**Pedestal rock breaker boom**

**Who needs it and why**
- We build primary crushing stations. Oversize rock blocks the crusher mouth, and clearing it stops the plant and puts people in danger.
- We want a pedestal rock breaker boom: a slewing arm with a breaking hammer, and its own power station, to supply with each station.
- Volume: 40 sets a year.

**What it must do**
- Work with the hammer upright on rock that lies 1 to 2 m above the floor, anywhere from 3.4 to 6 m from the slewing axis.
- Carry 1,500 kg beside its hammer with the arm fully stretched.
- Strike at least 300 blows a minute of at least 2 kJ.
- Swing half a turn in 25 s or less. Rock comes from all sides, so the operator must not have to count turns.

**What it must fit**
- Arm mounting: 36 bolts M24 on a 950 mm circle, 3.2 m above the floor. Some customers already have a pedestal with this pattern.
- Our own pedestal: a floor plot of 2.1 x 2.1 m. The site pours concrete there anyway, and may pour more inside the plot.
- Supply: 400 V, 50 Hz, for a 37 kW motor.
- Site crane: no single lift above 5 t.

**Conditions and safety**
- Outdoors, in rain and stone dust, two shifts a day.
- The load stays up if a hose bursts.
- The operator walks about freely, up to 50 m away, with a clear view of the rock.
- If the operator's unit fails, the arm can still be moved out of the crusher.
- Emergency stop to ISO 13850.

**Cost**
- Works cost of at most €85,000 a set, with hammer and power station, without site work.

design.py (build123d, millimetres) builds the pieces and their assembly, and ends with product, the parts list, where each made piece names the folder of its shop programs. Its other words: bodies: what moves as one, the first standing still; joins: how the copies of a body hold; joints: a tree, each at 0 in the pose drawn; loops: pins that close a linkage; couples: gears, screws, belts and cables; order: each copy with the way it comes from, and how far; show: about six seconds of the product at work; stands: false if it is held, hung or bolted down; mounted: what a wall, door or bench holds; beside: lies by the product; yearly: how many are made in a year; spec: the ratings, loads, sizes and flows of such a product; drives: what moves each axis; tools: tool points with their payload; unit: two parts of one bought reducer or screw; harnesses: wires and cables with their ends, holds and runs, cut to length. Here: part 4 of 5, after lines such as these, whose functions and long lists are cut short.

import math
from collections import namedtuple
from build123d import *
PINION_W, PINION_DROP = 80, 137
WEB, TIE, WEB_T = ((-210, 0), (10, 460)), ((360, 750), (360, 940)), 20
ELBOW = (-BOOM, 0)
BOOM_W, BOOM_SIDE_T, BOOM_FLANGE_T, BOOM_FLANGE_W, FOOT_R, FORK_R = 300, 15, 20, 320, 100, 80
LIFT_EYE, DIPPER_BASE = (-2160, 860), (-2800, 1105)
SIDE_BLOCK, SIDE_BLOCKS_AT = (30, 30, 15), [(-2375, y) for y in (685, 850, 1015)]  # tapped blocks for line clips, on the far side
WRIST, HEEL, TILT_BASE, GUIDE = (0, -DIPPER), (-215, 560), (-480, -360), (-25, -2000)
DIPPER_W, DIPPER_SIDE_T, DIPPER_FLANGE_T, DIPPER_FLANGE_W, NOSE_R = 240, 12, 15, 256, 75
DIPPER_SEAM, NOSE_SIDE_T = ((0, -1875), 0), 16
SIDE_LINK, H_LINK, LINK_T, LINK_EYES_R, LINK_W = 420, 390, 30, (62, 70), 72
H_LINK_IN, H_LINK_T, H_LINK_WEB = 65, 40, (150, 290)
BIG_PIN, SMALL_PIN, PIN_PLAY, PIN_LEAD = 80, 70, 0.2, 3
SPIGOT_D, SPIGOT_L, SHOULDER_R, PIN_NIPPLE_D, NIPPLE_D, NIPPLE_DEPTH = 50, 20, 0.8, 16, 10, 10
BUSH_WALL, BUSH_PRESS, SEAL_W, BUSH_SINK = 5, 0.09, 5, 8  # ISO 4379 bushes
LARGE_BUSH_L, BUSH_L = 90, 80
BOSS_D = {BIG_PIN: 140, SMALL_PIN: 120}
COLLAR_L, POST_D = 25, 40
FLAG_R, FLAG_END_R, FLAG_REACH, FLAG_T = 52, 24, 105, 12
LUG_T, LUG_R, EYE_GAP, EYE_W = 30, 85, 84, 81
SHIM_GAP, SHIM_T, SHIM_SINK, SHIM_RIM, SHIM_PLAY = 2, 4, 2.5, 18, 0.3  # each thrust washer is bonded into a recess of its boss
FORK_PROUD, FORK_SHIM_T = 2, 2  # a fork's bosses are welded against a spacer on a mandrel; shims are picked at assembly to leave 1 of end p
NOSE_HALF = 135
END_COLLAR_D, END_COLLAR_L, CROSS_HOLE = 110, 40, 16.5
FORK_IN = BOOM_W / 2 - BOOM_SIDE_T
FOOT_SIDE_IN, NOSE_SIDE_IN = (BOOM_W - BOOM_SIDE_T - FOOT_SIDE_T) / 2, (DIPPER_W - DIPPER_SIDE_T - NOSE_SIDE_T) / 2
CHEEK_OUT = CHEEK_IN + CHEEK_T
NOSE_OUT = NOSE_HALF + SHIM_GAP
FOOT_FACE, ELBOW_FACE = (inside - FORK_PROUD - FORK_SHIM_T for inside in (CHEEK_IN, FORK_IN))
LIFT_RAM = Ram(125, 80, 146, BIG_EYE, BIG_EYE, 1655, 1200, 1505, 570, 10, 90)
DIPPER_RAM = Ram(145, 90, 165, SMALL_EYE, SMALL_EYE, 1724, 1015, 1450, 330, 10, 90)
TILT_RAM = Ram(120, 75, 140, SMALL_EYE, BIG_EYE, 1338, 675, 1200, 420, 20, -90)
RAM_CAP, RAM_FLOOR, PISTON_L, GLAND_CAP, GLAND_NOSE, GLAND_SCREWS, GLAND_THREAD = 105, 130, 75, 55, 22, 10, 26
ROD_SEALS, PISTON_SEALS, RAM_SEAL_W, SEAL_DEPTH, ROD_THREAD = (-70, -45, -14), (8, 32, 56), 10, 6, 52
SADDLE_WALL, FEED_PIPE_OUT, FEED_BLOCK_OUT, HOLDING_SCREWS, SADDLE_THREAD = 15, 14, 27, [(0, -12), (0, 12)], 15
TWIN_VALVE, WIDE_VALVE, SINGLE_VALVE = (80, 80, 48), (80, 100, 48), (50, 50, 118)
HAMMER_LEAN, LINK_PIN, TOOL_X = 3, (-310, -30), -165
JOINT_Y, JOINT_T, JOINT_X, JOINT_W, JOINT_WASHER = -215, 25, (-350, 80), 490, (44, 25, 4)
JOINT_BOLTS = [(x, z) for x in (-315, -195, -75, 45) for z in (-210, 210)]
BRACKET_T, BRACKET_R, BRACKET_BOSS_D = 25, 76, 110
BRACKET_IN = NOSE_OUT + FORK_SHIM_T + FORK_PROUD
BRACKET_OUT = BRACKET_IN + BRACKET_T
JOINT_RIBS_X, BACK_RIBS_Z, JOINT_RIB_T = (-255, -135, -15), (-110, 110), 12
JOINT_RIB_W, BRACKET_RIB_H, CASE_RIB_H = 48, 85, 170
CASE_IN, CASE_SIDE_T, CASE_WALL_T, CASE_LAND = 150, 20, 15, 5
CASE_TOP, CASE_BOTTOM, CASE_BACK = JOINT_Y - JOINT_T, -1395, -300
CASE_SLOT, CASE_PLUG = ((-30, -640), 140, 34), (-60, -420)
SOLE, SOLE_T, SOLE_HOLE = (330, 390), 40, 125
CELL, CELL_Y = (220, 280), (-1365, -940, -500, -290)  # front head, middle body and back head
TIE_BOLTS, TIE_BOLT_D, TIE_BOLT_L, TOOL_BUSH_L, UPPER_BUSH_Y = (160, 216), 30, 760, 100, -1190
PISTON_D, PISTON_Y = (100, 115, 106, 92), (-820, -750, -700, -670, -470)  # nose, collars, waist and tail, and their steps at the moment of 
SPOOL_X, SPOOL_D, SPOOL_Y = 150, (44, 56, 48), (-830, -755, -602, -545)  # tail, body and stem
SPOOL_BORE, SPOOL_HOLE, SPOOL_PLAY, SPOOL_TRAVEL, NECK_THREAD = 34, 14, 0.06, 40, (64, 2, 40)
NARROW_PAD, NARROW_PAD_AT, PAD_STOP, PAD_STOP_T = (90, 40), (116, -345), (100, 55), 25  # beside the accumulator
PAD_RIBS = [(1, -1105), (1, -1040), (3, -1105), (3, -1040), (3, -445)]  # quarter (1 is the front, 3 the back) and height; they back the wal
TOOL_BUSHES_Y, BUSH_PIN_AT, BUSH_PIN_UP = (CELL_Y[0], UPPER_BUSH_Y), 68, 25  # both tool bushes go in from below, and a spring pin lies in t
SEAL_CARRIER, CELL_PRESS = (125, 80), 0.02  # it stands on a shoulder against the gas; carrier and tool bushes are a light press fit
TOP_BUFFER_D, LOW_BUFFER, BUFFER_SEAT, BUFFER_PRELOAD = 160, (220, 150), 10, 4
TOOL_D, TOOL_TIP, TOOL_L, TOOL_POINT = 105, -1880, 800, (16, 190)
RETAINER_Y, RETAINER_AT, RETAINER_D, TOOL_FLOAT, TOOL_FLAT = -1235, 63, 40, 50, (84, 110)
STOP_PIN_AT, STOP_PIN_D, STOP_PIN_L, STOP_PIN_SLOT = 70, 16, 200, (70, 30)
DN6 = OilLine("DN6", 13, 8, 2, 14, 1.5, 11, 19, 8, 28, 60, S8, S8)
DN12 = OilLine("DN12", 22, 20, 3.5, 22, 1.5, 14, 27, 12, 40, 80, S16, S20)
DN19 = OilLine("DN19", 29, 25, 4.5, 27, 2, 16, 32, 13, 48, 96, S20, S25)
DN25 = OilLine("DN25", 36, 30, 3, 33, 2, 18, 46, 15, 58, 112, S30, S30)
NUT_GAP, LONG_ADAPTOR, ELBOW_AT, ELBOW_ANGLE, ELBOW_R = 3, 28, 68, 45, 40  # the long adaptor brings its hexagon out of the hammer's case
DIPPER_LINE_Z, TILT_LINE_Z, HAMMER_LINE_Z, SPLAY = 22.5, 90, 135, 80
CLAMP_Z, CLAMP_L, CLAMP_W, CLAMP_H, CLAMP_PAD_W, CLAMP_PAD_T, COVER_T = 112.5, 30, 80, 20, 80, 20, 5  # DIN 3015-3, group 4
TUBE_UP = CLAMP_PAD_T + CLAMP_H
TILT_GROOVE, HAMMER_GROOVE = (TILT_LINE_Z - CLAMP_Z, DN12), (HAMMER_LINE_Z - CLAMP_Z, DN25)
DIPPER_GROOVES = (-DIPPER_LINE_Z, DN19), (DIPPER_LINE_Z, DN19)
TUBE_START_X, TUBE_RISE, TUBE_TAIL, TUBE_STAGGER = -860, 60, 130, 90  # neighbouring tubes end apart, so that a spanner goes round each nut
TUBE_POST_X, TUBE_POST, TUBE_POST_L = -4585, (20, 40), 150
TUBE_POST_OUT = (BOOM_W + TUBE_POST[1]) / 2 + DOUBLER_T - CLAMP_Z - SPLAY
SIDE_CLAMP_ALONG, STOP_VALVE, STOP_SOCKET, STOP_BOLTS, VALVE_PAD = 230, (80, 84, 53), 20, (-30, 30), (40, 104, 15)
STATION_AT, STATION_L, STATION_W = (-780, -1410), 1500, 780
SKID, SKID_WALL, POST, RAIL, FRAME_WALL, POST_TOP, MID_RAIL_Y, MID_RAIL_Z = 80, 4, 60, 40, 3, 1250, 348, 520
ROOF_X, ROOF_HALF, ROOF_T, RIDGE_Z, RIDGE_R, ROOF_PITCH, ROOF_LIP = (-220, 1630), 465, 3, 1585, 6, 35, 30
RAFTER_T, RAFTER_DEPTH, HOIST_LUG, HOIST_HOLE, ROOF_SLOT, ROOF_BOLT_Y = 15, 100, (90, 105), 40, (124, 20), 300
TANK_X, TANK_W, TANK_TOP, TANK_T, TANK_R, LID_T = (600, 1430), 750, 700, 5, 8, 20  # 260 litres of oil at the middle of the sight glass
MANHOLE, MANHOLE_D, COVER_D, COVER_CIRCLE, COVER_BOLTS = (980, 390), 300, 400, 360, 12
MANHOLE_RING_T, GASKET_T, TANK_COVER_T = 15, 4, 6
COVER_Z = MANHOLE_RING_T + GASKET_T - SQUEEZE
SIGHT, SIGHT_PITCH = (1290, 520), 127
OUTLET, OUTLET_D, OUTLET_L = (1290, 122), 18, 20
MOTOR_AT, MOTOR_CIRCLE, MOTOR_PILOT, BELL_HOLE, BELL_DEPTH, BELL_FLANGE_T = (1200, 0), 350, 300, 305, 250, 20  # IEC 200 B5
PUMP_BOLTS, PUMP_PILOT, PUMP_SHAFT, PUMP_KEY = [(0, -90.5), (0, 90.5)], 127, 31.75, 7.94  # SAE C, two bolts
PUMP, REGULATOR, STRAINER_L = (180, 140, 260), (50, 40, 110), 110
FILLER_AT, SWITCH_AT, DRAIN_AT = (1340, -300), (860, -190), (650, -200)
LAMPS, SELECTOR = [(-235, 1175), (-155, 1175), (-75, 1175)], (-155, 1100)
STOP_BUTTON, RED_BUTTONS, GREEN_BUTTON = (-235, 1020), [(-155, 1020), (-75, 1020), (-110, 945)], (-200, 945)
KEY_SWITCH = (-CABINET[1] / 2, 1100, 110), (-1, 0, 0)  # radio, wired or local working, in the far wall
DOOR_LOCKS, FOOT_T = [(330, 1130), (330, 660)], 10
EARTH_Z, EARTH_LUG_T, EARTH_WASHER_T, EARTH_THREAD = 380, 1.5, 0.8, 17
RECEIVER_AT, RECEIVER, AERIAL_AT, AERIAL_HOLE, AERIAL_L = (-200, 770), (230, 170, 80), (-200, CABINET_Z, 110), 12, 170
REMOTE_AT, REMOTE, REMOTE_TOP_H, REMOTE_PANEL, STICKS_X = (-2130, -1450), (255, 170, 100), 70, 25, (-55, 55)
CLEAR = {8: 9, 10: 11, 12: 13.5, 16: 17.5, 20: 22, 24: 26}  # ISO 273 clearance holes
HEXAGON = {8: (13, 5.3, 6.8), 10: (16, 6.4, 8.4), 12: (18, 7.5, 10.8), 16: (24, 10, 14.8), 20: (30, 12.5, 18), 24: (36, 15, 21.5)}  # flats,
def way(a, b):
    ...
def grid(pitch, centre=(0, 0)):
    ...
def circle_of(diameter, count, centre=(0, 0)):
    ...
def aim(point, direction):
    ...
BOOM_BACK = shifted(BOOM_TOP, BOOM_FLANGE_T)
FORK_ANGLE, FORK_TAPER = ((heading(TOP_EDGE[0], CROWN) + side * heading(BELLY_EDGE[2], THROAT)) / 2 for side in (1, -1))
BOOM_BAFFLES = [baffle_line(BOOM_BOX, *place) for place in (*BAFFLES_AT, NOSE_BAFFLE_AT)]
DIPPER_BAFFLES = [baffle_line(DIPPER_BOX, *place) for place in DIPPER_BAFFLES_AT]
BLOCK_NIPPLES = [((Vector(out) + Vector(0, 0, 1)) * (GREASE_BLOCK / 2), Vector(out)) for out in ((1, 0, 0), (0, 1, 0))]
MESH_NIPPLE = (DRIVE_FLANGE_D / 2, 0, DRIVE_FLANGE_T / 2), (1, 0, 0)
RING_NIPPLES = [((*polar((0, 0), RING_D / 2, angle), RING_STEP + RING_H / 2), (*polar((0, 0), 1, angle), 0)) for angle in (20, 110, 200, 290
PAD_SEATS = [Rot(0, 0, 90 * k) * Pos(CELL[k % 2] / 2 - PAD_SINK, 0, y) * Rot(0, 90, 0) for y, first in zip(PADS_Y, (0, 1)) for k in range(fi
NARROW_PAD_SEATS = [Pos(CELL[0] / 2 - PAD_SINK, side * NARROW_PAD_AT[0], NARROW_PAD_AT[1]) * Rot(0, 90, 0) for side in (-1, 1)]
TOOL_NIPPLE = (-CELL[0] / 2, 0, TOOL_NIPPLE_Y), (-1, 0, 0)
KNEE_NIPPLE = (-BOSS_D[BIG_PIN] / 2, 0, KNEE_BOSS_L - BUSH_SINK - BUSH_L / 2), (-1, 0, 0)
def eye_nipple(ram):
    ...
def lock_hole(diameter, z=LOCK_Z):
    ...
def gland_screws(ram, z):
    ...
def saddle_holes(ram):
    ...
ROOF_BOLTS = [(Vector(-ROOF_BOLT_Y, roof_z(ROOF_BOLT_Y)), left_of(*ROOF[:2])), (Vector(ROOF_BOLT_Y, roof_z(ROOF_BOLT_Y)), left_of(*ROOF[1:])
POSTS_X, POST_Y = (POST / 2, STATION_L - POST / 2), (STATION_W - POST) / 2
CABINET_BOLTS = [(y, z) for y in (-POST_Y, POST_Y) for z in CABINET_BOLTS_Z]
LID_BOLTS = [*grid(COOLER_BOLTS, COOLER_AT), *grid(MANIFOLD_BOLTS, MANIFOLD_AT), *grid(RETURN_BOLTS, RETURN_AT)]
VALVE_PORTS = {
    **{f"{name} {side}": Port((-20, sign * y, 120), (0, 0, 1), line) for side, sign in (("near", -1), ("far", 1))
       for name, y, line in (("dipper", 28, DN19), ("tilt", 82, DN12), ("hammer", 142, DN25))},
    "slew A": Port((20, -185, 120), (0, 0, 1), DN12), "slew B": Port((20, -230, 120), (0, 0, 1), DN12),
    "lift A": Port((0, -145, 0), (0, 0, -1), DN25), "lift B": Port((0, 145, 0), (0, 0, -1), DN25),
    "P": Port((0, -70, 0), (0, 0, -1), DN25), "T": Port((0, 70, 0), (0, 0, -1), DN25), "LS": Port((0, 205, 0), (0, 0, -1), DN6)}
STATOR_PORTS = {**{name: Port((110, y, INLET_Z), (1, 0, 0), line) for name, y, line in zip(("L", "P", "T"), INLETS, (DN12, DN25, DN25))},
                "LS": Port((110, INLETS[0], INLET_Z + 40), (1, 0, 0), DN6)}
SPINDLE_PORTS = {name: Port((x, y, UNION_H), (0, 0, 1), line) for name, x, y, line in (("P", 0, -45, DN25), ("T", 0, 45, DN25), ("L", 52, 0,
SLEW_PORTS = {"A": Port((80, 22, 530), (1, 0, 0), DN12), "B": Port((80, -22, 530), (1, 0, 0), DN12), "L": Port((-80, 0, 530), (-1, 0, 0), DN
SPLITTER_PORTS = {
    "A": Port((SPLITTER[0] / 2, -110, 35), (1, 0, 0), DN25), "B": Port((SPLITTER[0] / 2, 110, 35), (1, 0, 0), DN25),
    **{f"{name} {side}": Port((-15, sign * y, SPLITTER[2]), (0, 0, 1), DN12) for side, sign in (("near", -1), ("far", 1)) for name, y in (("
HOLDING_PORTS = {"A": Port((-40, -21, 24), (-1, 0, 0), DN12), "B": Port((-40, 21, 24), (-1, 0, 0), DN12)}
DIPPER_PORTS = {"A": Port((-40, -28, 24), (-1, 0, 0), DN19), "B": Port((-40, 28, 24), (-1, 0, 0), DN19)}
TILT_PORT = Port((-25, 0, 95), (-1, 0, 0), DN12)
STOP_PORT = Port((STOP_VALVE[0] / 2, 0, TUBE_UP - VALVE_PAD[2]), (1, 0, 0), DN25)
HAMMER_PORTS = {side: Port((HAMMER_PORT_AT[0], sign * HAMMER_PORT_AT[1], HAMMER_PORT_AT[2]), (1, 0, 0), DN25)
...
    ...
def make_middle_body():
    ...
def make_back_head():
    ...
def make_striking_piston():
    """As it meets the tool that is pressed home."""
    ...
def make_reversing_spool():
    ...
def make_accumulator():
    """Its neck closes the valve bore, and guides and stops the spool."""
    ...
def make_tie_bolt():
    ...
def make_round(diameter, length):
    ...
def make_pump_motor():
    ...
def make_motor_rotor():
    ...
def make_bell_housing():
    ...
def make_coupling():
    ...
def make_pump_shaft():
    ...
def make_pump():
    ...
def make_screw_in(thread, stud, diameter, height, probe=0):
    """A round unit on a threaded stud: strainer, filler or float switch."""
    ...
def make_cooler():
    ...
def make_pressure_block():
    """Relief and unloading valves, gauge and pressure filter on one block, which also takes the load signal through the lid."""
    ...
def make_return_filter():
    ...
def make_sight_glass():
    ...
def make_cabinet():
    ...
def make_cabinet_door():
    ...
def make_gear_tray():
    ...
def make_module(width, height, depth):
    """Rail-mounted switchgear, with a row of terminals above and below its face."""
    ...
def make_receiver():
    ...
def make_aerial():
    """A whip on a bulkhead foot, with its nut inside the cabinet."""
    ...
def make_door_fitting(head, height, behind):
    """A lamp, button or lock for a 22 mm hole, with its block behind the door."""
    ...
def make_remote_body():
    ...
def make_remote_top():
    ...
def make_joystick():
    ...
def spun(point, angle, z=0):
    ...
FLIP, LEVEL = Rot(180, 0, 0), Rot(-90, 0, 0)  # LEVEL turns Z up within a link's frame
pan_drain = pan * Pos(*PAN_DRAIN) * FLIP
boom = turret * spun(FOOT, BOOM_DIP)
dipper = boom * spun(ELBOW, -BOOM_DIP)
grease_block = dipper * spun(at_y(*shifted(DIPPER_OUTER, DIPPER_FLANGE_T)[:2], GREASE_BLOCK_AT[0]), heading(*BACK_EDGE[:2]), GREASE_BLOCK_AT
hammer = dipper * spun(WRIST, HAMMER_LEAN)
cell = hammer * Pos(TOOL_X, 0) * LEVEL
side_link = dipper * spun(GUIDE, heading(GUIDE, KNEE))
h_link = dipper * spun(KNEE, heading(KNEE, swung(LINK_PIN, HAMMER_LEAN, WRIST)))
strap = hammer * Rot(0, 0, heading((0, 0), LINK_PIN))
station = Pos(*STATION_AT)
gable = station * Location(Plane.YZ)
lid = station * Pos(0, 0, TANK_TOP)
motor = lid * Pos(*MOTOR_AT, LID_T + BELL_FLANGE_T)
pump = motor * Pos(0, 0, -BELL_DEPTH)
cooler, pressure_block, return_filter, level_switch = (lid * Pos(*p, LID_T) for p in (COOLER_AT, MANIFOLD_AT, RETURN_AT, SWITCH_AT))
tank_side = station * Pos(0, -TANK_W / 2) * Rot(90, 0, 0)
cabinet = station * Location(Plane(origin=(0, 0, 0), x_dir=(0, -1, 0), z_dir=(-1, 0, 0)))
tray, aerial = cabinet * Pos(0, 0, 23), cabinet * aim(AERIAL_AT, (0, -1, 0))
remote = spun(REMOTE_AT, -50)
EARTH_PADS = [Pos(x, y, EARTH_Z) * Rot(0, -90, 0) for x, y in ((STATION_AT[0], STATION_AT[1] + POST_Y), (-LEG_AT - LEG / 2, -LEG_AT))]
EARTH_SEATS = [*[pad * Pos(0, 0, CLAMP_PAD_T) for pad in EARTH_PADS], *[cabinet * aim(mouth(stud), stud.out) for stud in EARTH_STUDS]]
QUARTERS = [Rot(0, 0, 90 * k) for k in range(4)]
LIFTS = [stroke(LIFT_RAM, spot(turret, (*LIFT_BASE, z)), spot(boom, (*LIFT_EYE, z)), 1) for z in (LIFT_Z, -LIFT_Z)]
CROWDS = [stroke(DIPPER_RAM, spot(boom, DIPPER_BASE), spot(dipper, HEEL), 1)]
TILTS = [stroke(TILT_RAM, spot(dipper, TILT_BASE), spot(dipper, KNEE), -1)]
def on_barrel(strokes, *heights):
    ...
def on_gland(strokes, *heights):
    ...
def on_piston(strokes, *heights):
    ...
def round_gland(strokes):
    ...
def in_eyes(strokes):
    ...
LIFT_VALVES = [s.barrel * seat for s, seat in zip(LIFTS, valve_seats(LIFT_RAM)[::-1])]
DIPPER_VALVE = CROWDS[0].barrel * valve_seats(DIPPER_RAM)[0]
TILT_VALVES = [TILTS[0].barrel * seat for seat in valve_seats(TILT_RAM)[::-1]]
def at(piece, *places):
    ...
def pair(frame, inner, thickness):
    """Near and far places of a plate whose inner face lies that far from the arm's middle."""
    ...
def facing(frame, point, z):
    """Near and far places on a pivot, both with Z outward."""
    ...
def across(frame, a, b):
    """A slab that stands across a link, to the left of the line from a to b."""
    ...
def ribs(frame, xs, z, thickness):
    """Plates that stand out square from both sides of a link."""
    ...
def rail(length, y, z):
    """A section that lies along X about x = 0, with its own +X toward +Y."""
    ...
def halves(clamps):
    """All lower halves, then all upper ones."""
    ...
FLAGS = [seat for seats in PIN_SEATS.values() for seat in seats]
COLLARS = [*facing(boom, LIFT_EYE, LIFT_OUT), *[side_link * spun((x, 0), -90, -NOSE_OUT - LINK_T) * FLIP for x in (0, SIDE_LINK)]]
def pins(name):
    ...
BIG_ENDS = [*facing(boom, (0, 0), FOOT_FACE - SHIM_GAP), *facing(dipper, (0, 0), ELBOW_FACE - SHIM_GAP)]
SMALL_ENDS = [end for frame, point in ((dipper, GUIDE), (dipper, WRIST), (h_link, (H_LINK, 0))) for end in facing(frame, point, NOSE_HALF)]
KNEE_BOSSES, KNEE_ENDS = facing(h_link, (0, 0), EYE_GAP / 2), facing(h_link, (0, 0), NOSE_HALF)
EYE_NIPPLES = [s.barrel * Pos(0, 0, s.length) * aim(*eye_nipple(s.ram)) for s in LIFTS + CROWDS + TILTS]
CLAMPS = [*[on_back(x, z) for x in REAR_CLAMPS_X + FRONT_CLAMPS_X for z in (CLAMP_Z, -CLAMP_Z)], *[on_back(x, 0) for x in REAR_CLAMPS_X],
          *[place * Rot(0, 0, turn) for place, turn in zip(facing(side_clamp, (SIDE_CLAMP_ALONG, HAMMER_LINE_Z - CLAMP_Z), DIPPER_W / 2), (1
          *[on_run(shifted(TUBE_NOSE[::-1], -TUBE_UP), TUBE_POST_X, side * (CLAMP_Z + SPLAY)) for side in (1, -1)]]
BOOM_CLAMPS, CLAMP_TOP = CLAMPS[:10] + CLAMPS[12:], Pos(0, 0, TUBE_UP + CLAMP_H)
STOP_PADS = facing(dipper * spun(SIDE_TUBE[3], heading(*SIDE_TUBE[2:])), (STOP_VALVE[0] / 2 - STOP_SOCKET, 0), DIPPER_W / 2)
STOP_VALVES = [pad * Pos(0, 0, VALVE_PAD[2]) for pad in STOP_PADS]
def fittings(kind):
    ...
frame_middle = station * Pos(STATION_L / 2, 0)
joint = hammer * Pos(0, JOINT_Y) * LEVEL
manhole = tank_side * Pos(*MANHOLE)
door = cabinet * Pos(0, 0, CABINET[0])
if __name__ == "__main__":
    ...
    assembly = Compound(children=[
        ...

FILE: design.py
        boom * make_boom_top(),  # Boom top-1
        boom * make_boom_belly(),  # Boom belly-1
        across(boom, *BOOM_BAFFLES[0]) * make_boom_baffle(0),  # Foot baffle-1
        across(boom, *BOOM_BAFFLES[1]) * make_boom_baffle(1),  # Rear baffle-1
        across(boom, *BOOM_BAFFLES[2]) * make_boom_baffle(2),  # Crown baffle-1
        across(boom, *BOOM_BAFFLES[3]) * make_boom_baffle(3),  # Front baffle-1
        across(boom, *BOOM_BAFFLES[4]) * make_boom_baffle(4),  # Nose baffle-1
        boom * Pos(0, 0, SHIM_GAP - FOOT_FACE) * make_foot_boss(),  # Foot boss-1
        boom * Pos(*LIFT_EYE, -CHEEK_OUT) * make_cross_tube(),  # Cross tube-1
        *at(make_lift_doubler(), *facing(boom, LIFT_EYE, BOOM_W / 2)),  # Lift doubler
        *at(make_fork_doubler(), *facing(boom * spun(ELBOW, FORK_ANGLE), (0, 0), BOOM_W / 2)),  # Fork doubler
        *at(make_fork_boss(), *facing(boom, ELBOW, FORK_IN - FORK_PROUD)),  # Fork boss
        FLAGS[3] * Pos(FLAG_REACH, 0, -COLLAR_L) * make_flag_post(),  # Boom flag post-1
        *at(make_boom_lug(), *pair(boom, EYE_GAP / 2, LUG_T)),  # Boom lug
        *at(make_tube_post(), *[clamp * Pos(0, TUBE_POST_OUT, -TUBE_POST_L) for clamp in CLAMPS[12:]]),  # Tube post
        *at(make_side_block(), *[boom * Pos(*p, -BOOM_W / 2) * FLIP for p in SIDE_BLOCKS_AT]),  # Side block

        *at(make_dipper_side("Dipper side"), *pair(dipper, DIPPER_W / 2 - DIPPER_SIDE_T, DIPPER_SIDE_T)),  # Dipper side
        *at(make_dipper_side("Dipper nose side", NOSE_SIDE_T), *pair(dipper, NOSE_SIDE_IN, NOSE_SIDE_T)),  # Dipper nose side
        dipper * make_dipper_back(),  # Dipper back-1
        dipper * make_dipper_belly(),  # Dipper belly-1
        across(dipper, *DIPPER_BAFFLES[0]) * make_dipper_baffle(0),  # Upper baffle-1
        across(dipper, *DIPPER_BAFFLES[1]) * make_dipper_baffle(1),  # Lower baffle-1
        dipper * Pos(0, 0, SHIM_GAP - ELBOW_FACE) * make_elbow_boss(),  # Elbow boss-1
        *at(make_nose_boss(), dipper * Pos(*GUIDE, -NOSE_HALF), dipper * Pos(*WRIST, -NOSE_HALF), h_link * Pos(H_LINK, 0, -NOSE_HALF)),  # Nose boss
        *at(make_heel_plate(), *pair(dipper, EYE_GAP / 2, LUG_T)),  # Heel plate
        grease_block * make_grease_block(),  # Grease block-1
        *at(make_grease_nipple(NIPPLE_D), *[grease_block * aim(*nipple) for nipple in BLOCK_NIPPLES]),  # Block nipple

        *at(make_side_link(), *pair(side_link, NOSE_OUT, LINK_T)),  # Side link
        *at(make_link_bar(), *pair(h_link, H_LINK_IN, H_LINK_T)),  # Link bar
        across(h_link, *[(x, -WEB_T / 2) for x in H_LINK_WEB]) * make_link_web(),  # Link web-1
        *at(make_knee_boss(), *KNEE_BOSSES),  # Knee boss
        *at(make_grease_nipple(NIPPLE_D), *[boss * aim(*KNEE_NIPPLE) for boss in KNEE_BOSSES]),  # Knee nipple

        *pins("Foot pin"),  # Foot pin
        *pins("Lift base pin"),  # Lift base pin
        *pins("Elbow pin"),  # Elbow pin
        *pins("Cylinder pin"),  # Cylinder pin
        *pins("Link pin"),  # Link pin
        *pins("Knee pin"),  # Knee pin
        *pins("Bracket pin"),  # Bracket pin
        *at(make_pin_flag(), *FLAGS[:3]),  # Turret flag
        *at(make_pin_flag(), *FLAGS[3:9]),  # Arm flag
        *at(make_pin_flag(), *FLAGS[9:]),  # Bracket flag
        *at(make_bolt(16, 35), *[flag * Pos(FLAG_REACH, 0, FLAG_T) for flag in FLAGS]),  # Flag bolt
        *at(make_grease_nipple(PIN_NIPPLE_D), *[flag * Pos(0, 0, SPIGOT_L) for flag in FLAGS[:8] + FLAGS[9:]]),  # Pin nipple
        boom * Pos(*LIFT_EYE) * make_lift_pin(),  # Lift pin-1
        boom * Pos(*LIFT_EYE) * aim(*lock_hole(BOSS_D[BIG_PIN])) * make_bolt(16, 35),  # Lock bolt-1
        *at(make_end_collar(BIG_PIN), *COLLARS[:2]),  # End collar
        COLLARS[2] * make_end_collar(SMALL_PIN),  # Link collar-1
        COLLARS[3] * make_end_collar(BIG_PIN),  # Knee collar-1
        *at(make_bolt(16, 140), *[c * aim((END_COLLAR_D / 2, 0, END_COLLAR_L / 2), (1, 0, 0)) for c in COLLARS]),  # Cross bolt
        *at(make_nut(16, locking=True), *[c * aim((-END_COLLAR_D / 2, 0, END_COLLAR_L / 2), (-1, 0, 0)) for c in COLLARS]),  # Cross nut
        *at(make_bush(BIG_PIN, LARGE_BUSH_L), *[end * Pos(0, 0, -BUSH_SINK) * FLIP for end in BIG_ENDS]),  # Large bush
        *at(make_bush(BIG_PIN, BUSH_L, fed=True), *[end * Pos(0, 0, -BUSH_SINK) * FLIP for end in KNEE_ENDS]),  # Knee bush
        *at(make_bush(SMALL_PIN, BUSH_L), *[end * Pos(0, 0, -BUSH_SINK) * FLIP for end in SMALL_ENDS]),  # Small bush
        *at(make_dust_seal(BIG_PIN), *[end * Pos(0, 0, -BUSH_SINK) for end in BIG_ENDS + KNEE_ENDS], *KNEE_BOSSES),  # Large dust seal
        *at(make_dust_seal(SMALL_PIN), *[end * Pos(0, 0, -BUSH_SINK) for end in SMALL_ENDS]),  # Small dust seal
        *at(make_thrust_washer(BIG_PIN), *[end * Pos(0, 0, -SHIM_SINK) for end in BIG_ENDS + KNEE_ENDS]),  # Large thrust washer
        *at(make_thrust_washer(SMALL_PIN), *[end * Pos(0, 0, -SHIM_SINK) for end in SMALL_ENDS]),  # Small thrust washer
        *at(make_fork_shim(BIG_PIN), *[end * Pos(0, 0, SHIM_GAP) for end in BIG_ENDS]),  # Large shim
        *at(make_fork_shim(SMALL_PIN), *[end * Pos(0, 0, SHIM_GAP) for end in SMALL_ENDS[2:]]),  # Small shim

        *at(make_barrel(LIFT_RAM), *on_barrel(LIFTS, 0)),  # Lift barrel
        *at(make_gland(LIFT_RAM), *on_gland(LIFTS, 0)),  # Lift gland
        *at(make_rod_seal(LIFT_RAM), *on_gland(LIFTS, *ROD_SEALS)),  # Lift rod seal
        *at(make_holding_valve(TWIN_VALVE, *HOLDING_PORTS.values()), *LIFT_VALVES),  # Lift holding valve
        *at(make_rod(LIFT_RAM), *on_piston(LIFTS, 0)),  # Lift rod
        *at(make_ram_piston(LIFT_RAM), *on_piston(LIFTS, 0)),  # Lift piston
        *at(make_piston_seal(LIFT_RAM), *on_piston(LIFTS, *PISTON_SEALS)),  # Lift piston seal
        *at(make_rod_eye(LIFT_RAM), *on_barrel(LIFTS, LIFTS[0].length)),  # Lift rod eye
        *at(make_grease_nipple(NIPPLE_D), *EYE_NIPPLES),  # Eye nipple
        *at(make_eye_bearing(LIFT_RAM.foot), *in_eyes(LIFTS)),  # Lift eye bearing

        *at(make_barrel(DIPPER_RAM), *on_barrel(CROWDS, 0)),  # Dipper barrel
        *at(make_gland(DIPPER_RAM), *on_gland(CROWDS, 0)),  # Dipper gland
        *at(make_rod_seal(DIPPER_RAM), *on_gland(CROWDS, *ROD_SEALS)),  # Dipper rod seal
        *at(make_holding_valve(WIDE_VALVE, *DIPPER_PORTS.values()), DIPPER_VALVE),  # Dipper holding valve
        *at(make_rod(DIPPER_RAM), *on_piston(CROWDS, 0)),  # Dipper rod
        *at(make_ram_piston(DIPPER_RAM), *on_piston(CROWDS, 0)),  # Dipper piston
        *at(make_piston_seal(DIPPER_RAM), *on_piston(CROWDS, *PISTON_SEALS)),  # Dipper piston seal
        *at(make_rod_eye(DIPPER_RAM), *on_barrel(CROWDS, CROWDS[0].length)),  # Dipper rod eye
        *at(make_eye_bearing(DIPPER_RAM.foot), *in_eyes(CROWDS)),  # Dipper eye bearing

        *at(make_barrel(TILT_RAM), *on_barrel(TILTS, 0)),  # Tilt barrel
        *at(make_gland(TILT_RAM), *on_gland(TILTS, 0)),  # Tilt gland
        *at(make_rod_seal(TILT_RAM), *on_gland(TILTS, *ROD_SEALS)),  # Tilt rod seal
        *at(make_holding_valve(SINGLE_VALVE, TILT_PORT), *TILT_VALVES),  # Tilt holding valve
        *at(make_rod(TILT_RAM), *on_piston(TILTS, 0)),  # Tilt rod
        *at(make_ram_piston(TILT_RAM), *on_piston(TILTS, 0)),  # Tilt piston
        *at(make_piston_seal(TILT_RAM), *on_piston(TILTS, *PISTON_SEALS)),  # Tilt piston seal
        *at(make_rod_eye(TILT_RAM), *on_barrel(TILTS, TILTS[0].length)),  # Tilt rod eye
        in_eyes(TILTS)[0] * make_eye_bearing(TILT_RAM.foot),  # Tilt eye bearing-1
        in_eyes(TILTS)[1] * make_eye_bearing(TILT_RAM.head),  # Knee eye bearing-1
        *at(make_cap_screw(12, 55), *round_gland(LIFTS + CROWDS + TILTS)),  # Gland screw
        *at(make_cap_screw(8, 60), *[valve * Pos(*p, TWIN_VALVE[2]) for valve in (*LIFT_VALVES, DIPPER_VALVE) for p in HOLDING_SCREWS]),  # Twin valve screw
        *at(make_cap_screw(8, 130), *[valve * Pos(*p, SINGLE_VALVE[2]) for valve in TILT_VALVES for p in HOLDING_SCREWS]),  # Single valve screw

        joint * make_bracket_plate(),  # Bracket plate-1
        *at(make_bracket_cheek(), *pair(hammer, BRACKET_IN, BRACKET_T)),  # Bracket cheek
        *at(make_bracket_collar(), *[place for pin in ((0, 0), LINK_PIN) for place in facing(hammer, pin, BRACKET_IN - FORK_PROUD)]),  # Bracket collar
        *at(make_bracket_strap(), *pair(strap, BRACKET_OUT, COLLAR_L)),  # Bracket strap
        *at(make_joint_rib(BRACKET_RIB_H), *ribs(hammer * Pos(0, JOINT_Y + JOINT_T), JOINT_RIBS_X[::2], BRACKET_OUT, JOINT_RIB_T)),  # Bracket rib
        joint * Pos(0, 0, -JOINT_T) * make_case_flange(),  # Case flange-1
        *at(make_case_side(), *pair(hammer, CASE_IN, CASE_SIDE_T)),  # Case side
        across(hammer, (CASE_BACK, CASE_TOP), (CASE_BACK, CASE_BOTTOM)) * make_case_back(),  # Case back-1
        hammer * make_case_front(),  # Case front-1
        cell * Pos(0, 0, CASE_BOTTOM - SOLE_T) * make_case_sole(),  # Case sole-1
        *at(make_joint_rib(CASE_RIB_H), *ribs(hammer * Pos(0, CASE_TOP) * FLIP, JOINT_RIBS_X, CASE_IN + CASE_SIDE_T, JOINT_RIB_T),
            *[hammer * spun((CASE_BACK, CASE_TOP), 180, z - JOINT_RIB_T / 2) for z in BACK_RIBS_Z]),  # Case rib
        *at(make_wear_plate(), *[cell * q * Pos(0, -out, CASE_BOTTOM) * Rot(90, 0, 0)
                                 for q, out in zip(QUARTERS, 2 * (CASE_IN + CASE_SIDE_T, TOOL_X - CASE_BACK))]),  # Wear plate
        *at(make_pad_rib(), *[cell * QUARTERS[k] * Pos(0, CASE_BACK - TOOL_X, y) for k, y in PAD_RIBS]),  # Pad rib
        *at(make_plug(), *facing(hammer, CASE_PLUG, CASE_IN + CASE_SIDE_T)),  # Case plug
        *at(make_bolt(24, 100), *[joint * Pos(*p, -JOINT_T - JOINT_WASHER[2]) * FLIP for p in JOINT_BOLTS]),  # Joint bolt
        *at(make_ring(*JOINT_WASHER), *[joint * Pos(*p) * turn * Pos(0, 0, JOINT_T) for turn in (FLIP, Pos()) for p in JOINT_BOLTS]),  # Joint washer
        *at(make_nut(24, locking=True), *[joint * Pos(*p, JOINT_T + JOINT_WASHER[2]) for p in JOINT_BOLTS]),  # Joint nut
        cell * Pos(0, 0, CASE_BOTTOM) * make_low_buffer(),  # Low buffer-1
        cell * Pos(0, 0, CELL_Y[3] - BUFFER_SEAT) * make_top_buffer(),  # Top buffer-1
        *at(make_guide_pad(), *[cell * seat for seat in PAD_SEATS]),  # Guide pad
        *at(make_narrow_pad(), *[cell * seat for seat in NARROW_PAD_SEATS]),  # Narrow pad
        *at(make_pad_stop(), *[cell * Pos(TOOL_X - CASE_BACK - CASE_WALL_T, side * (CASE_IN - PAD_STOP[1] / 2), NARROW_PAD_AT[1]) * Rot(0, 90, 0)
                               for side in (-1, 1)]),  # Pad stop
        cell * aim(*TOOL_NIPPLE) * make_grease_nipple(NIPPLE_D),  # Tool nipple-1
        cell * make_front_head(),  # Front head-1
        cell * make_middle_body(),  # Middle body-1
        cell * make_back_head(),  # Back head-1
        *at(make_tie_bolt(), *[cell * Pos(*p, CELL_Y[3]) for p in grid(TIE_BOLTS)]),  # Through bolt
        cell * make_striking_piston(),  # Striking piston-1
        cell * Pos(0, 0, CELL_Y[2] - SEAL_CARRIER[1]) * make_boss(SEAL_CARRIER[0] + CELL_PRESS, PISTON_D[3] + PIN_PLAY, SEAL_CARRIER[1]),  # Seal carrier-1

        cell * Pos(SPOOL_X, 0) * make_reversing_spool(),  # Reversing spool-1
        cell * Pos(SPOOL_X, 0, CELL_Y[2]) * make_accumulator(),  # Accumulator-1
        *at(make_tool_bush(), *[cell * Pos(0, 0, y) for y in TOOL_BUSHES_Y]),  # Tool bush
        *at(make_spring_pin(), *[cell * aim((-STOP_PIN_L / 2, BUSH_PIN_AT, y + BUSH_PIN_UP), (1, 0, 0)) for y in TOOL_BUSHES_Y]),  # Bush pin
        *at(make_round(RETAINER_D, 2 * STOP_PIN_AT - STOP_PIN_D), *[cell * Pos(x, STOP_PIN_D / 2 - STOP_PIN_AT, RETAINER_Y) * LEVEL
                                                                    for x in (-RETAINER_AT, RETAINER_AT)]),  # Tool retainer
        *at(make_spring_pin(), *[cell * aim((-STOP_PIN_L / 2, y, RETAINER_Y), (1, 0, 0)) for y in (-STOP_PIN_AT, STOP_PIN_AT)]),  # Retainer stop pin
        cell * Pos(0, 0, TOOL_TIP) * make_moil_point(),  # Moil point-1

        *at(make_boom_tube(DN19, 0), boom * Pos(0, 0, DIPPER_LINE_Z), boom * Pos(way(*BOOM_BACK[1:]) * TUBE_STAGGER) * Pos(0, 0, -DIPPER_LINE_Z)),  # Dipper tube
        boom * make_boom_tube(DN12, TILT_LINE_Z),  # Tilt tube near-1
        boom * make_boom_tube(DN12, -TILT_LINE_Z),  # Tilt tube far-1
        boom * make_boom_tube(DN25, HAMMER_LINE_Z),  # Hammer tube near-1
        boom * make_boom_tube(DN25, -HAMMER_LINE_Z),  # Hammer tube far-1
        *at(make_side_tube(), *pair(dipper, DIPPER_W / 2 + TUBE_UP, 0)),  # Side tube
        *at(make_clamp_pad(), *CLAMPS),  # Clamp pad
        *at(make_clamp_half(TILT_GROOVE, HAMMER_GROOVE), *halves(CLAMPS[:8]), *halves(CLAMPS[12:])),  # Outer clamp half
        *at(make_clamp_half(*DIPPER_GROOVES), *halves(CLAMPS[8:10])),  # Middle clamp half
        *at(make_clamp_half(TILT_GROOVE, HAMMER_GROOVE), *halves(CLAMPS[10:12])),  # Side clamp half
        *at(make_clamp_cover(3), *[clamp * CLAMP_TOP for clamp in CLAMPS[8:10]]),  # Clamp bar
        *at(make_clamp_cover(1), *[clamp * CLAMP_TOP for clamp in CLAMPS[4:8] + CLAMPS[10:]]),  # Clamp cover
        *at(make_bolt(8, 60), *[clamp * CLAMP_TOP * Pos(0, 0, COVER_T) for clamp in CLAMPS]),  # Clamp bolt
        *at(make_valve_pad(), *STOP_PADS),  # Valve pad
        *at(make_stop_valve(), *STOP_VALVES),  # Stop valve
        *at(make_bolt(10, 65), *[valve * Pos(0, y, STOP_VALVE[2]) for valve in STOP_VALVES for y in STOP_BOLTS]),  # Stop valve bolt
        *at(make_adaptor(DN6), *fittings("Adaptor DN6")),  # Adaptor DN6
        *at(make_adaptor(DN12), *fittings("Adaptor DN12")),  # Adaptor DN12
        *at(make_adaptor(DN19), *fittings("Adaptor DN19")),  # Adaptor DN19
        *at(make_adaptor(DN25), *fittings("Adaptor DN25")),  # Adaptor DN25
        *at(make_adaptor(DN25, LONG_ADAPTOR), *fittings("Hammer adaptor")),  # Hammer adaptor
        *at(make_hose_end(DN6), *fittings("Hose end DN6")),  # Hose end DN6
        *at(make_hose_end(DN12), *fittings("Hose end DN12")),  # Hose end DN12
        *at(make_hose_end(DN19), *fittings("Hose end DN19")),  # Hose end DN19
        *at(make_hose_end(DN25), *fittings("Hose end DN25")),  # Hose end DN25
        *at(make_hose_end(DN25, bent=True), *fittings("Elbow end DN25")),  # Elbow end DN25
        *at(make_hose_end(DN12, swivel=True), *fittings("Swivel end DN12")),  # Swivel end DN12
        *at(make_hose_end(DN25, bent=True, swivel=True), *fittings("Swivel end DN25")),  # Swivel end DN25
        *at(make_tube_coupling(DN12), *fittings("Tube coupling DN12")),  # Tube coupling DN12
        *at(make_tube_coupling(DN19), *fittings("Tube coupling DN19")),  # Tube coupling DN19
        *at(make_tube_coupling(DN25), *fittings("Tube coupling DN25")),  # Tube coupling DN25

        *at(make_skid(STATION_L), *[frame_middle * q * rail(STATION_L, (STATION_W - SKID) / 2, SKID / 2) for q in QUARTERS[::2]]),  # Long skid
        *at(make_skid(STATION_W), *[frame_middle * q * rail(STATION_W, (STATION_L - SKID) / 2, SKID / 2) for q in QUARTERS[1::2]]),  # Short skid
        station * Pos(TANK_X[0] + SKID, 0) * QUARTERS[1] * rail(STATION_W - 2 * SKID, 0, SKID / 2) * make_tank_bearer(),  # Tank bearer-1
        *at(make_front_post(), *[station * Pos(POSTS_X[0], y, SKID) for y in (POST_Y, -POST_Y)]),  # Front post
        *at(make_rear_post(), *[station * Pos(POSTS_X[1], y, SKID) for y in (POST_Y, -POST_Y)]),  # Rear post
        *at(make_eave_rail(), *[gable * Pos(y, POST_TOP - RAIL, POST) for y in (POST_Y, -POST_Y)]),  # Eave rail
        *at(make_mid_rail(), *[gable * Pos(y, MID_RAIL_Z, POST) for y in (MID_RAIL_Y, -MID_RAIL_Y)]),  # Mid rail
        *at(make_rafter(), *[gable * Pos(0, 0, x - RAFTER_T / 2) for x in POSTS_X]),  # Rafter
        gable * make_roof(),  # Roof-1
        *at(make_bolt(8, 16), *[gable * Pos(0, 0, x) * aim(point + out * ROOF_T, out) for point, out in ROOF_BOLTS for x in POSTS_X]),  # Roof bolt
        gable * make_tank_shell(),  # Tank shell-1
        *at(make_tank_end(), gable * Pos(0, 0, TANK_X[0] + TANK_T), gable * Pos(0, 0, TANK_X[1] - 2 * TANK_T)),  # Tank end
        lid * make_tank_lid(),  # Tank lid-1
        manhole * make_manhole_disc(MANHOLE_RING_T, 10),  # Cleaning ring-1
        manhole * Pos(0, 0, MANHOLE_RING_T) * make_manhole_disc(GASKET_T, CLEAR[10]),  # Cleaning gasket-1
        manhole * Pos(0, 0, COVER_Z) * make_manhole_disc(TANK_COVER_T, CLEAR[10], open_middle=False),  # Cleaning cover-1
        *at(make_bolt(10, 20), *[manhole * Pos(*p, COVER_Z + TANK_COVER_T) for p in circle_of(COVER_CIRCLE, COVER_BOLTS)]),  # Cover bolt
        tank_side * Pos(*OUTLET) * make_drain_boss(),  # Drain boss-1
        *at(make_drain_plug(), tank_side * Pos(*OUTLET, OUTLET_L), pan_drain * Pos(0, 0, OUTLET_L)),  # Drain plug
        tank_side * Pos(*SIGHT) * make_sight_glass(),  # Sight glass-1
        *at(make_nut(12), *[tank_side * Pos(SIGHT[0], SIGHT[1] + side * SIGHT_PITCH / 2, -TANK_T) * FLIP for side in (-1, 1)]),  # Sight glass nut
        motor * make_pump_motor(),  # Pump motor-1
        motor * make_motor_rotor(),  # Motor rotor-1
        motor * make_bell_housing(),  # Bell housing-1
        motor * make_coupling(),  # Coupling-1
        pump * make_pump(),  # Pump-1
        pump * make_pump_shaft(),  # Pump shaft-1
        pump * Pos(0, 0, -PUMP[2]) * FLIP * make_screw_in(48, 20, 150, STRAINER_L),  # Strainer-1
        *at(make_bolt(16, 35), *[pump * Pos(*p, -16) * FLIP for p in PUMP_BOLTS]),  # Pump bolt
        *at(make_bolt(16, 55), *[motor * Pos(*p, 18) for p in circle_of(MOTOR_CIRCLE, 4)]),  # Motor bolt
        cooler * make_cooler(),  # Cooler-1
        pressure_block * make_pressure_block(),  # Pressure block-1
        return_filter * make_return_filter(),  # Return filter-1
        *at(make_bolt(10, 25), *[lid * Pos(*p, LID_T + FOOT_T) for p in LID_BOLTS]),  # Lid bolt
        lid * Pos(*FILLER_AT, LID_T) * make_screw_in(DN25.thread, LID_T, 80, 90),  # Filler breather-1
        level_switch * make_screw_in(DN12.thread, LID_T, 40, 50, probe=300),  # Level switch-1

        cabinet * make_cabinet(),  # Cabinet-1
        cabinet * make_cabinet_door(),  # Cabinet door-1
        cabinet * make_gear_tray(),  # Gear tray-1
        tray * Pos(270, 1150) * make_module(105, 165, 90),  # Main breaker-1
        *at(make_module(75, 125, 120), *[tray * Pos(x, 920) for x in (110, 195, 280)]),  # Contactor
        tray * Pos(280, 780) * make_module(70, 90, 110),  # Overload relay-1
        *at(make_module(54, 90, 75), *[tray * Pos(x, 1150) for x in (-80, -140)]),  # Branch breaker
        tray * Pos(100, 1150) * make_module(65, 125, 115),  # Power supply-1
        tray * Pos(10, 1150) * make_module(45, 100, 115),  # Safety relay-1
        tray * Pos(*RECEIVER_AT) * make_receiver(),  # Receiver and valve driver-1
        aerial * make_aerial(),  # Aerial-1
        tray * Pos(0, 620) * make_module(560, 55, 48),  # Terminal row-1
        *at(make_door_fitting(28, 16, 45), *[door * Pos(*p) for p in LAMPS]),  # Phase lamp
        door * Pos(*SELECTOR) * make_door_fitting(48, 30, 55),  # Isolator knob-1
        cabinet * aim(*KEY_SWITCH) * make_door_fitting(26, 24, 50),  # Key switch-1
        door * Pos(*STOP_BUTTON) * make_door_fitting(40, 36, 50),  # Emergency stop-1
        *at(make_door_fitting(26, 14, 50), *[door * Pos(*p) for p in RED_BUTTONS]),  # Red button
        door * Pos(*GREEN_BUTTON) * make_door_fitting(26, 14, 50),  # Green button-1
        *at(make_door_fitting(24, 10, 18), *[door * Pos(*p) for p in DOOR_LOCKS]),  # Door lock
        *at(make_bolt(10, 16), *[cabinet * Pos(*p, -FRAME_WALL) * FLIP for p in CABINET_BOLTS]),  # Cabinet bolt
        EARTH_PADS[0] * make_clamp_pad(),  # Frame earth pad-1
        EARTH_PADS[1] * make_clamp_pad(),  # Stand earth pad-1
        *at(make_ring(15, 8.4, EARTH_WASHER_T), *[seat * Pos(0, 0, EARTH_LUG_T) for seat in EARTH_SEATS]),  # Earth lock washer
        *at(make_bolt(8, 16), *[seat * Pos(0, 0, EARTH_LUG_T + EARTH_WASHER_T) for seat in EARTH_SEATS]),  # Earth bolt
        remote * make_remote_body(),  # Remote body-1
        remote * Pos(0, 0, REMOTE[2]) * make_remote_top(),  # Remote top-1
        *at(make_joystick(), *[remote * Pos(x, 0, REMOTE[2] + REMOTE_PANEL) for x in STICKS_X]),  # Joystick
        remote * Pos(0, -50, REMOTE[2] + REMOTE_PANEL) * make_round(36, 28),  # Remote stop-1
    ])


RED, GREY, BLACK, OXIDE = "#e0282e paint", "#9a9fa0 paint", "#232426 paint", "#5a4640 paint"
S355, S235 = "structural steel S355", "mild steel S235"


def made(names, material, finish, folder=None):
    return {name: {"folder": folder or name.lower().replace(" ", "_"), "material": material, "finish": finish} for name in map(str.strip, names.split(","))}


def standard(what, names, finish="zinc steel"):
    return {name.strip(): {"bought": what, "finish": finish} for name in names.split(",")}


def unit(what, parts):
    """The parts of one bought unit, each as material, finish, grams and threads."""
    return {name: {"bought": what, "material": material, "finish": finish, "grams": grams, **({"threads": threads} if threads else {})}
            for name, (material, finish, grams, *threads) in parts.items()}


def thread(diameter, pitch, length, point=(0, 0, 0), out=(0, 0, 1), male=False):
    return {"male": male, "d": diameter, "pitch": pitch, "from": point, "to": Vector(point) - Vector(out) * length}


def tapped(*ports):
    return [thread(port.line.thread, port.line.pitch, port.line.stud + 2, port.at, port.out) for port in ports]


def stud(line, length=None):
    return thread(line.thread, line.pitch, length or line.stud, male=True)


def cone_thread(line, male=False, neck=0):
    return thread(*line.hose_cone[:3], (0, 0, neck + cone_face(line)), male=male)


def rod_threads(ram):
    return [thread(ROD_THREAD, 2, PISTON_L, (0, 0, PISTON_L), male=True), thread(ROD_THREAD, 2, ROD_THREAD, (0, 0, ram.front + ram.shown - RAM_FLOOR), (0, 0, -1), male=True)]


def eye_threads(ram):
    return [thread(ROD_THREAD, 2, ROD_THREAD + 2, (0, 0, ram.front + ram.shown - ram.closed), (0, 0, -1)), thread(NIPPLE_D, 1, NIPPLE_DEPTH, *eye_nipple(ram))]


def barrel_threads(ram):
    return [*[thread(8, 1.25, SADDLE_THREAD, *hole) for hole in saddle_holes(ram)], *[thread(12, 1.75, GLAND_THREAD, p) for p in gland_screws(ram, ram.front - GLAND_CAP)]]


PIECES = {
    **made("Stand shoe, Stand leg, Leg cap, Stand beam, Stand cross, Girder hub, Girder web, Riser, Stand gusset, Tie bridge, Stand top, Stand seat", S355, OXIDE),
    **made("""Base flange, Base drum, Ring seat, Union carrier, Deck, Cheek, Outer lug, Cheek rib, Turret web, Turret tie, Cheek collar, Union fork, Shelf,
        Shelf arm, Pan ledge""", S355, GREY),
    **made("Grease pan, Pan wall", S235, GREY), **made("Pan boss", S235, GREY, "drain_boss"), **made("Line bridge", S355, GREY, "tie_bridge"),
    **made("""Boom side, Boom top, Boom belly, Foot baffle, Rear baffle, Front baffle, Nose baffle, Foot boss, Cross tube, Fork doubler, Fork boss,
        Boom lug, Dipper side, Dipper back, Dipper belly, Upper baffle, Lower baffle, Elbow boss, Nose boss, Heel plate, Link collar,
        Side link, Link bar, Link web, Knee boss, Clamp pad, Valve pad, Case flange, Case side, Case back, Case front, Case sole, Case rib,
        Pad stop, Pad rib, Boom rear side, Boom foot side, Crown baffle, Lift doubler, Tube post, Dipper nose side, Boom front side, Side block, Grease block""", S355, RED),
    **made("Knee collar", S355, RED, "end_collar"), **made("Large shim, Small shim", S355, "steel"),
    **made("Wear plate", "wear steel 450 HB", RED),
    **made("Bracket plate, Bracket cheek, Bracket collar, Bracket strap, Bracket rib, End collar", S355, BLACK),
    **made("Turret flag", S355, GREY, "pin_flag"), **made("Arm flag", S355, RED, "pin_flag"), **made("Bracket flag", S355, BLACK, "pin_flag"),
    **made("Turret flag post", S355, GREY, "flag_post"), **made("Boom flag post", S355, RED, "flag_post"),
    **made("Foot pin, Lift base pin, Lift pin, Elbow pin, Cylinder pin, Link pin, Knee pin, Bracket pin", "alloy steel 42CrMo4", "steel"),
    **made("Moil point", "alloy steel 42CrMo4", "blackened steel"),
    **made("Pinion cap, Clamp bar, Clamp cover", S235, "zinc steel"),
    **made("Large bush, Knee bush, Small bush, Large thrust washer, Small thrust washer", "phosphor bronze", "bronze"),
    **made("Low buffer, Top buffer, Guide pad, Narrow pad", "TPU", "#c99a2e plastic"),
    **made("Dipper tube, Tilt tube near, Tilt tube far, Hammer tube near, Hammer tube far, Side tube", S235, BLACK),
    **made("""Long skid, Short skid, Tank bearer, Front post, Rear post, Eave rail, Mid rail, Rafter, Roof, Tank shell, Tank end, Tank lid, Cleaning ring,
        Drain boss""", S235, RED),
    **made("Frame earth pad", S355, RED, "clamp_pad"), **made("Stand earth pad", S355, OXIDE, "clamp_pad"),
    **made("Cleaning cover", S235, OXIDE),
    **made("Cleaning gasket", "rubber NBR", "black rubber"),
    **standard("ISO4017 M24x100", "Joint bolt", "blackened steel"), **standard("ISO7089 M24", "Joint washer", "blackened steel"),
    **standard("ISO4017 M24x80", "Base bolt", "blackened steel"),
    **standard("ISO4017 M20x120", "Outer ring bolt", "blackened steel"),
    **standard("ISO4017 M20x50", "Pinion bolt", "blackened steel"),
    **standard("ISO4017 M16x140", "Cross bolt", "blackened steel"),
    **standard("ISO4017 M16x60", "Drive bolt"),
    **standard("ISO4017 M16x55", "Motor bolt"),
    **standard("ISO4017 M16x35", "Flag bolt, Lock bolt, Pump bolt"),
    **standard("ISO4017 M12x80", "Splitter bolt"),
    **standard("ISO4017 M12x35", "Carrier bolt, Fork bolt, Shelf bolt, Grease pump bolt"), **standard("ISO4017 M12x30", "Union bolt"),
    **standard("ISO4017 M10x16", "Cabinet bolt"),
    **standard("ISO4017 M10x65", "Stop valve bolt"),
    **standard("ISO4017 M10x25", "Valve bolt, Lid bolt"),
    **standard("ISO4017 M10x20", "Cover bolt"),
    **standard("ISO4017 M8x60", "Clamp bolt"),
    **standard("ISO4017 M8x16", "Roof bolt, Earth bolt, Pan bolt"),
    **standard("ISO4762 M20x100", "Inner ring screw", "blackened steel"), **standard("ISO4762 M12x55", "Gland screw", "blackened steel"),
    **standard("ISO4762 M8x60", "Twin valve screw"), **standard("ISO4762 M8x130", "Single valve screw"),
    **standard("ISO4032 M12", "Sight glass nut"),
    **unit("full-height locking nut ISO 7040 M24, class 10", {"Joint nut": ("steel", "zinc steel", 128, thread(24, 3, HEXAGON[24][2], out=(0, 0, -1)))}),
    **unit("full-height locking nut ISO 7040 M16, class 10", {"Cross nut": ("steel", "zinc steel", 40, thread(16, 2, HEXAGON[16][2], out=(0, 0, -1)))}),
    **unit("four-point ball slewing ring 013.40.1000, 83 inner teeth of module 10", {
        "Inner ring": ("steel", "steel", 129000),
        "Outer ring": ("steel", GREY, 113000, *[thread(NIPPLE_D, 1, NIPPLE_DEPTH, *nipple) for nipple in RING_NIPPLES]), "Ball row": ("steel", "steel", 16200),
        "Lower ring seal": ("rubber NBR", "black rubber", 330), "Upper ring seal": ("rubber NBR", "black rubber", 320)}),
    **unit("slew drive: 80 cm3 axial piston oil motor, spring brake and planetary reducer 25:1, with a grease way to the pinion", {
        "Reducer housing": ("cast iron", BLACK, 47300, thread(NIPPLE_D, 1, NIPPLE_DEPTH, *MESH_NIPPLE)), "Reducer annulus": ("steel", BLACK, 22600),
        "Output shaft": ("steel", "steel", 12900, thread(20, 2.5, 45, (0, 0, 1 - PINION_DROP), (0, 0, -1))), "Taper roller bearing": ("steel", "steel", 900),
        "Output seal": ("rubber NBR", "black rubber", 52), "Second planet": ("steel", "steel", 1220), "First carrier": ("steel", "steel", 4110),
        "First planet": ("steel", "steel", 770), "Slew motor": ("cast iron", BLACK, 34800, *tapped(*SLEW_PORTS.values())),
        "Motor barrel": ("steel", "steel", 11100), "Brake disc": ("steel", "bronze", 220), "Brake plate": ("steel", "steel", 270),
        "Brake piston": ("steel", "steel", 1310)}),
    **unit("case-hardened output pinion of the slew drive, 14 teeth of module 10, splined 8 x 62 x 72", {"Pinion": ("steel", "steel", 8410)}),
    **unit("rotary union, four oil ways, 350 bar, with 18-way slip ring", {
        "Union body": ("cast iron", BLACK, 46400, *tapped(*STATOR_PORTS.values())),
        "Union spindle": ("steel", "steel", 37400, *tapped(*SPINDLE_PORTS.values()))}),
    **unit("load-sensing proportional valve bank, 350 bar, 24 V, five compensated spools of 18, 100/59, 83/51, 47/29 and 100 L/min, port reliefs, stop button", {
        "Valve bank": ("cast iron", BLACK, 62000, *tapped(*VALVE_PORTS.values())), "Local stop": ("PA6", "red plastic", 80)}),
    **unit("two-line splitter manifold, 350 bar", {"Lift splitter": ("steel", BLACK, 13600, *tapped(*SPLITTER_PORTS.values()))}),
    **unit("grease pump 24 V 40 W with 3 L pot and five-way progressive divider", {
        "Grease pump": ("PA6", "#f0641e plastic", 4200), "Grease pump keypad": ("PC", "black plastic", 30), "Grease pot": ("PA6", "black plastic", 1100)}),
    **unit("hydraulic cylinder 125/80 x 1200, sealed spherical eyes, over-centre valves, 350 bar", {
        "Lift barrel": ("steel", BLACK, 69700, *barrel_threads(LIFT_RAM)), "Lift gland": ("steel", BLACK, 7190), "Lift rod seal": ("TPU", "blue plastic", 22),
        "Lift rod": ("steel", "chrome", 53800, *rod_threads(LIFT_RAM)),
        "Lift piston": ("steel", "steel", 5420, thread(ROD_THREAD, 2, PISTON_L, (0, 0, PISTON_L))), "Lift piston seal": ("TPU", "blue plastic", 31),
        "Lift rod eye": ("steel", BLACK, 7920, *eye_threads(LIFT_RAM)),
        "Lift eye bearing": ("steel", "steel", 3080), "Lift holding valve": ("steel", BLACK, 2430, *tapped(*HOLDING_PORTS.values()))}),
    **unit("hydraulic cylinder 145/90 x 1015, sealed spherical eyes, over-centre valves, 350 bar", {
        "Dipper barrel": ("steel", BLACK, 73400, *barrel_threads(DIPPER_RAM)), "Dipper gland": ("steel", BLACK, 19600),
        "Dipper rod seal": ("TPU", "blue plastic", 25), "Dipper rod": ("steel", "chrome", 64700, *rod_threads(DIPPER_RAM)),
        "Dipper piston": ("steel", "steel", 7830, thread(ROD_THREAD, 2, PISTON_L, (0, 0, PISTON_L))), "Dipper piston seal": ("TPU", "blue plastic", 36),
        "Dipper rod eye": ("steel", BLACK, 14100, *eye_threads(DIPPER_RAM)), "Dipper eye bearing": ("steel", "steel", 2350),
        "Dipper holding valve": ("steel", BLACK, 2970, *tapped(*DIPPER_PORTS.values()))}),
    **unit("hydraulic cylinder 120/75 x 675, sealed spherical eyes, over-centre valves, 350 bar", {
        "Tilt barrel": ("steel", BLACK, 53600, *barrel_threads(TILT_RAM)), "Tilt gland": ("steel", BLACK, 18700), "Tilt rod seal": ("TPU", "blue plastic", 21),
        "Tilt rod": ("steel", "chrome", 37200, *rod_threads(TILT_RAM)),
        "Tilt piston": ("steel", "steel", 4880, thread(ROD_THREAD, 2, PISTON_L, (0, 0, PISTON_L))), "Tilt piston seal": ("TPU", "blue plastic", 30),
        "Tilt rod eye": ("steel", BLACK, 6820, *eye_threads(TILT_RAM)), "Tilt eye bearing": ("steel", "steel", 2350),
        "Knee eye bearing": ("steel", "steel", 3080), "Tilt holding valve": ("steel", BLACK, 2230, *tapped(TILT_PORT))}),
    **unit("hydraulic breaker power cell (oil cylinder, piston, valve and heads) for a 105 mm tool, 100 L/min, 150 bar", {
        "Front head": ("steel", "blackened steel", 158000, thread(NIPPLE_D, 1, NIPPLE_DEPTH, *TOOL_NIPPLE),
                       *[thread(TIE_BOLT_D, 3.5, 118, (*p, CELL_Y[1])) for p in grid(TIE_BOLTS)]),
        "Middle body": ("steel", "blackened steel", 202000, *tapped(*HAMMER_PORTS.values()), thread(*NECK_THREAD[:2], NECK_THREAD[2] + 3, (SPOOL_X, 0, CELL_Y[2]))),
        "Back head": ("steel", "blackened steel", 81200),
        "Through bolt": ("steel", "steel", 4790, thread(TIE_BOLT_D, 3.5, 120, (0, 0, 120 - TIE_BOLT_L), male=True)),
        "Striking piston": ("steel", "steel", 35100), "Seal carrier": ("steel", "steel", 3510), "Reversing spool": ("steel", "steel", 2500),
        "Accumulator": ("steel", "blackened steel", 10000, thread(*NECK_THREAD, male=True)), "Tool bush": ("steel", "steel", 3620),
        "Bush pin": ("spring steel", "blackened steel", 190)}),
    **unit("hardened tool retainer pin 40 x 124", {"Tool retainer": ("steel", "blackened steel", 1220)}),
    **unit("slotted spring pin 16 x 200", {"Retainer stop pin": ("spring steel", "blackened steel", 190)}),
    **unit("high-pressure ball valve DN25, cutting ring for 30 mm tube", {"Stop valve": ("steel", "zinc steel", 2380, *tapped(STOP_PORT))}),
    **unit("hollow flanged rubber plug with pull tab, for a 44 mm hole", {
        "Case plug": ("rubber NBR", "black rubber", 12), "Deck plug": ("rubber NBR", "black rubber", 12)}),
    **unit("V-ring face seal V-325A", {"Pan seal": ("rubber NBR", "black rubber", 260)}),
    **unit("pin dust seal 80 x 90 x 5", {"Large dust seal": ("rubber NBR", "black rubber", 20)}),
    **unit("pin dust seal 70 x 80 x 5", {"Small dust seal": ("rubber NBR", "black rubber", 18)}),
    **unit("cone nipple M10x1 for grease", {
        f"{name} nipple": ("steel", "zinc steel", 6, thread(NIPPLE_D, 1, 5.5, male=True)) for name in ("Ring", "Mesh", "Tool", "Knee", "Eye", "Block")}),
    **unit("cone nipple M16x1.5 for grease", {"Pin nipple": ("steel", "zinc steel", 15, thread(PIN_NIPPLE_D, 1.5, 5.5, male=True))}),
    **unit("twin tube clamp half DIN 3015-3 group 4, 20 and 30 mm", {
        "Outer clamp half": ("PP", "black plastic", 27), "Side clamp half": ("PP", "black plastic", 27)}),
    **unit("twin tube clamp half DIN 3015-3 group 4, 25 mm", {"Middle clamp half": ("PP", "black plastic", 28)}),
    **unit("stud adaptor ISO 8434-1, M14x1.5 to 8S", {"Adaptor DN6": ("steel", "zinc steel", 48, stud(DN6), cone_thread(DN6, male=True))}),
    **unit("stud adaptor ISO 8434-1, M22x1.5 to 16S", {"Adaptor DN12": ("steel", "zinc steel", 110, stud(DN12), cone_thread(DN12, male=True))}),
    **unit("stud adaptor ISO 8434-1, M27x2 to 20S", {"Adaptor DN19": ("steel", "zinc steel", 180, stud(DN19), cone_thread(DN19, male=True))}),
    **unit("stud adaptor ISO 8434-1, M33x2 to 30S", {"Adaptor DN25": ("steel", "zinc steel", 370, stud(DN25), cone_thread(DN25, male=True))}),
    **unit("long stud adaptor ISO 8434-1, M33x2 to 30S", {"Hammer adaptor": ("steel", "zinc steel", 570, stud(DN25), cone_thread(DN25, True, LONG_ADAPTOR))}),
    **unit("crimp hose fitting DN6 with swivel nut 8S", {"Hose end DN6": ("steel", "zinc steel", 90, cone_thread(DN6))}),
    **unit("crimp hose fitting DN12 with swivel nut 16S", {"Hose end DN12": ("steel", "zinc steel", 260, cone_thread(DN12))}),
    **unit("crimp hose fitting DN19 with swivel nut 20S", {"Hose end DN19": ("steel", "zinc steel", 500, cone_thread(DN19))}),
    **unit("crimp hose fitting DN25 with swivel nut 30S", {"Hose end DN25": ("steel", "zinc steel", 850, cone_thread(DN25))}),
    **unit("crimp hose fitting DN25, 45 degrees, with swivel nut 30S", {"Elbow end DN25": ("steel", "zinc steel", 900, cone_thread(DN25))}),
    **unit("crimp hose fitting DN12 with live swivel and nut 16S", {"Swivel end DN12": ("steel", "zinc steel", 300, cone_thread(DN12))}),
    **unit("crimp hose fitting DN25, 45 degrees, with live swivel and nut 30S", {"Swivel end DN25": ("steel", "zinc steel", 1000, cone_thread(DN25))}),
    **unit("crimp hose fitting DN12 with nut and cutting ring 20S", {"Tube coupling DN12": ("steel", "zinc steel", 440)}),
    **unit("crimp hose fitting DN19 with nut and cutting ring 25S", {"Tube coupling DN19": ("steel", "zinc steel", 870)}),
    **unit("crimp hose fitting DN25 with nut and cutting ring 30S", {"Tube coupling DN25": ("steel", "zinc steel", 1150)}),
    **unit("IEC induction motor 200L V1, increased output, 37 kW, 1470 rpm, 400/690 V, IP55", {
        "Pump motor": ("cast iron", "#1c4f8f paint", 195000), "Motor rotor": ("steel", "steel", 75000)}),
    **unit("bell housing 400 for SAE C", {"Bell housing": ("aluminium", "aluminium", 10300, *[thread(16, 2, 22, (*p, -BELL_DEPTH), (0, 0, -1)) for p in PUMP_BOLTS])}),
    **unit("jaw coupling 55/32, keyed", {"Coupling": ("cast iron", "steel", 8210)}),
    **unit("axial piston pump 71 cm3 with load-sensing, cut-off and constant-power control, SAE C, 350 bar", {
        "Pump": ("cast iron", BLACK, 33800, *tapped(*PUMP_PORTS.values()), thread(48, 2, 22, (0, 0, -PUMP[2]), (0, 0, -1))), "Pump shaft": ("steel", "steel", 2900)}),
    **unit("suction strainer M48x2", {"Strainer": ("steel", "zinc steel", 900, thread(48, 2, 20, male=True))}),
    **unit("air-blast oil cooler with two inlets, cold-start bypass and fan 400 V 250 W with finger guard", {"Cooler": ("aluminium", BLACK, 26000, *tapped(*COOLER_PORTS.values()))}),
    **unit("safety relief block for a 350 bar circuit, with normally open unloading solenoid valve 24 V 24 W, gauge and 10 micron pressure filter", {
        "Pressure block": ("steel", BLACK, 31000, *tapped(*MANIFOLD_PORTS.values()))}),
    **unit("tank-top return filter, 10 micron, with indicator", {"Return filter": ("aluminium", BLACK, 4500, *tapped(RETURN_PORT))}),
    **unit("screw plug M22x1.5 with captive seal", {"Drain plug": ("steel", "zinc steel", 90, stud(DN12))}),
    **unit("serrated lock washer DIN 6798 A 8.4", {"Earth lock washer": ("spring steel", "zinc steel", 1)}),
    **unit("filler breather M33x2", {"Filler breather": ("steel", "chrome", 350, stud(DN25, LID_T))}),
    **unit("oil level and temperature switch 24 V, M12 socket", {"Level switch": ("brass", "brass", 400, stud(DN12, LID_T))}),
    **unit("oil sight glass, 127 mm centres", {
        "Sight glass": ("aluminium", "aluminium", 250, *[thread(12, 1.75, 20, (0, side * SIGHT_PITCH / 2, 0), male=True) for side in (-1, 1)])}),
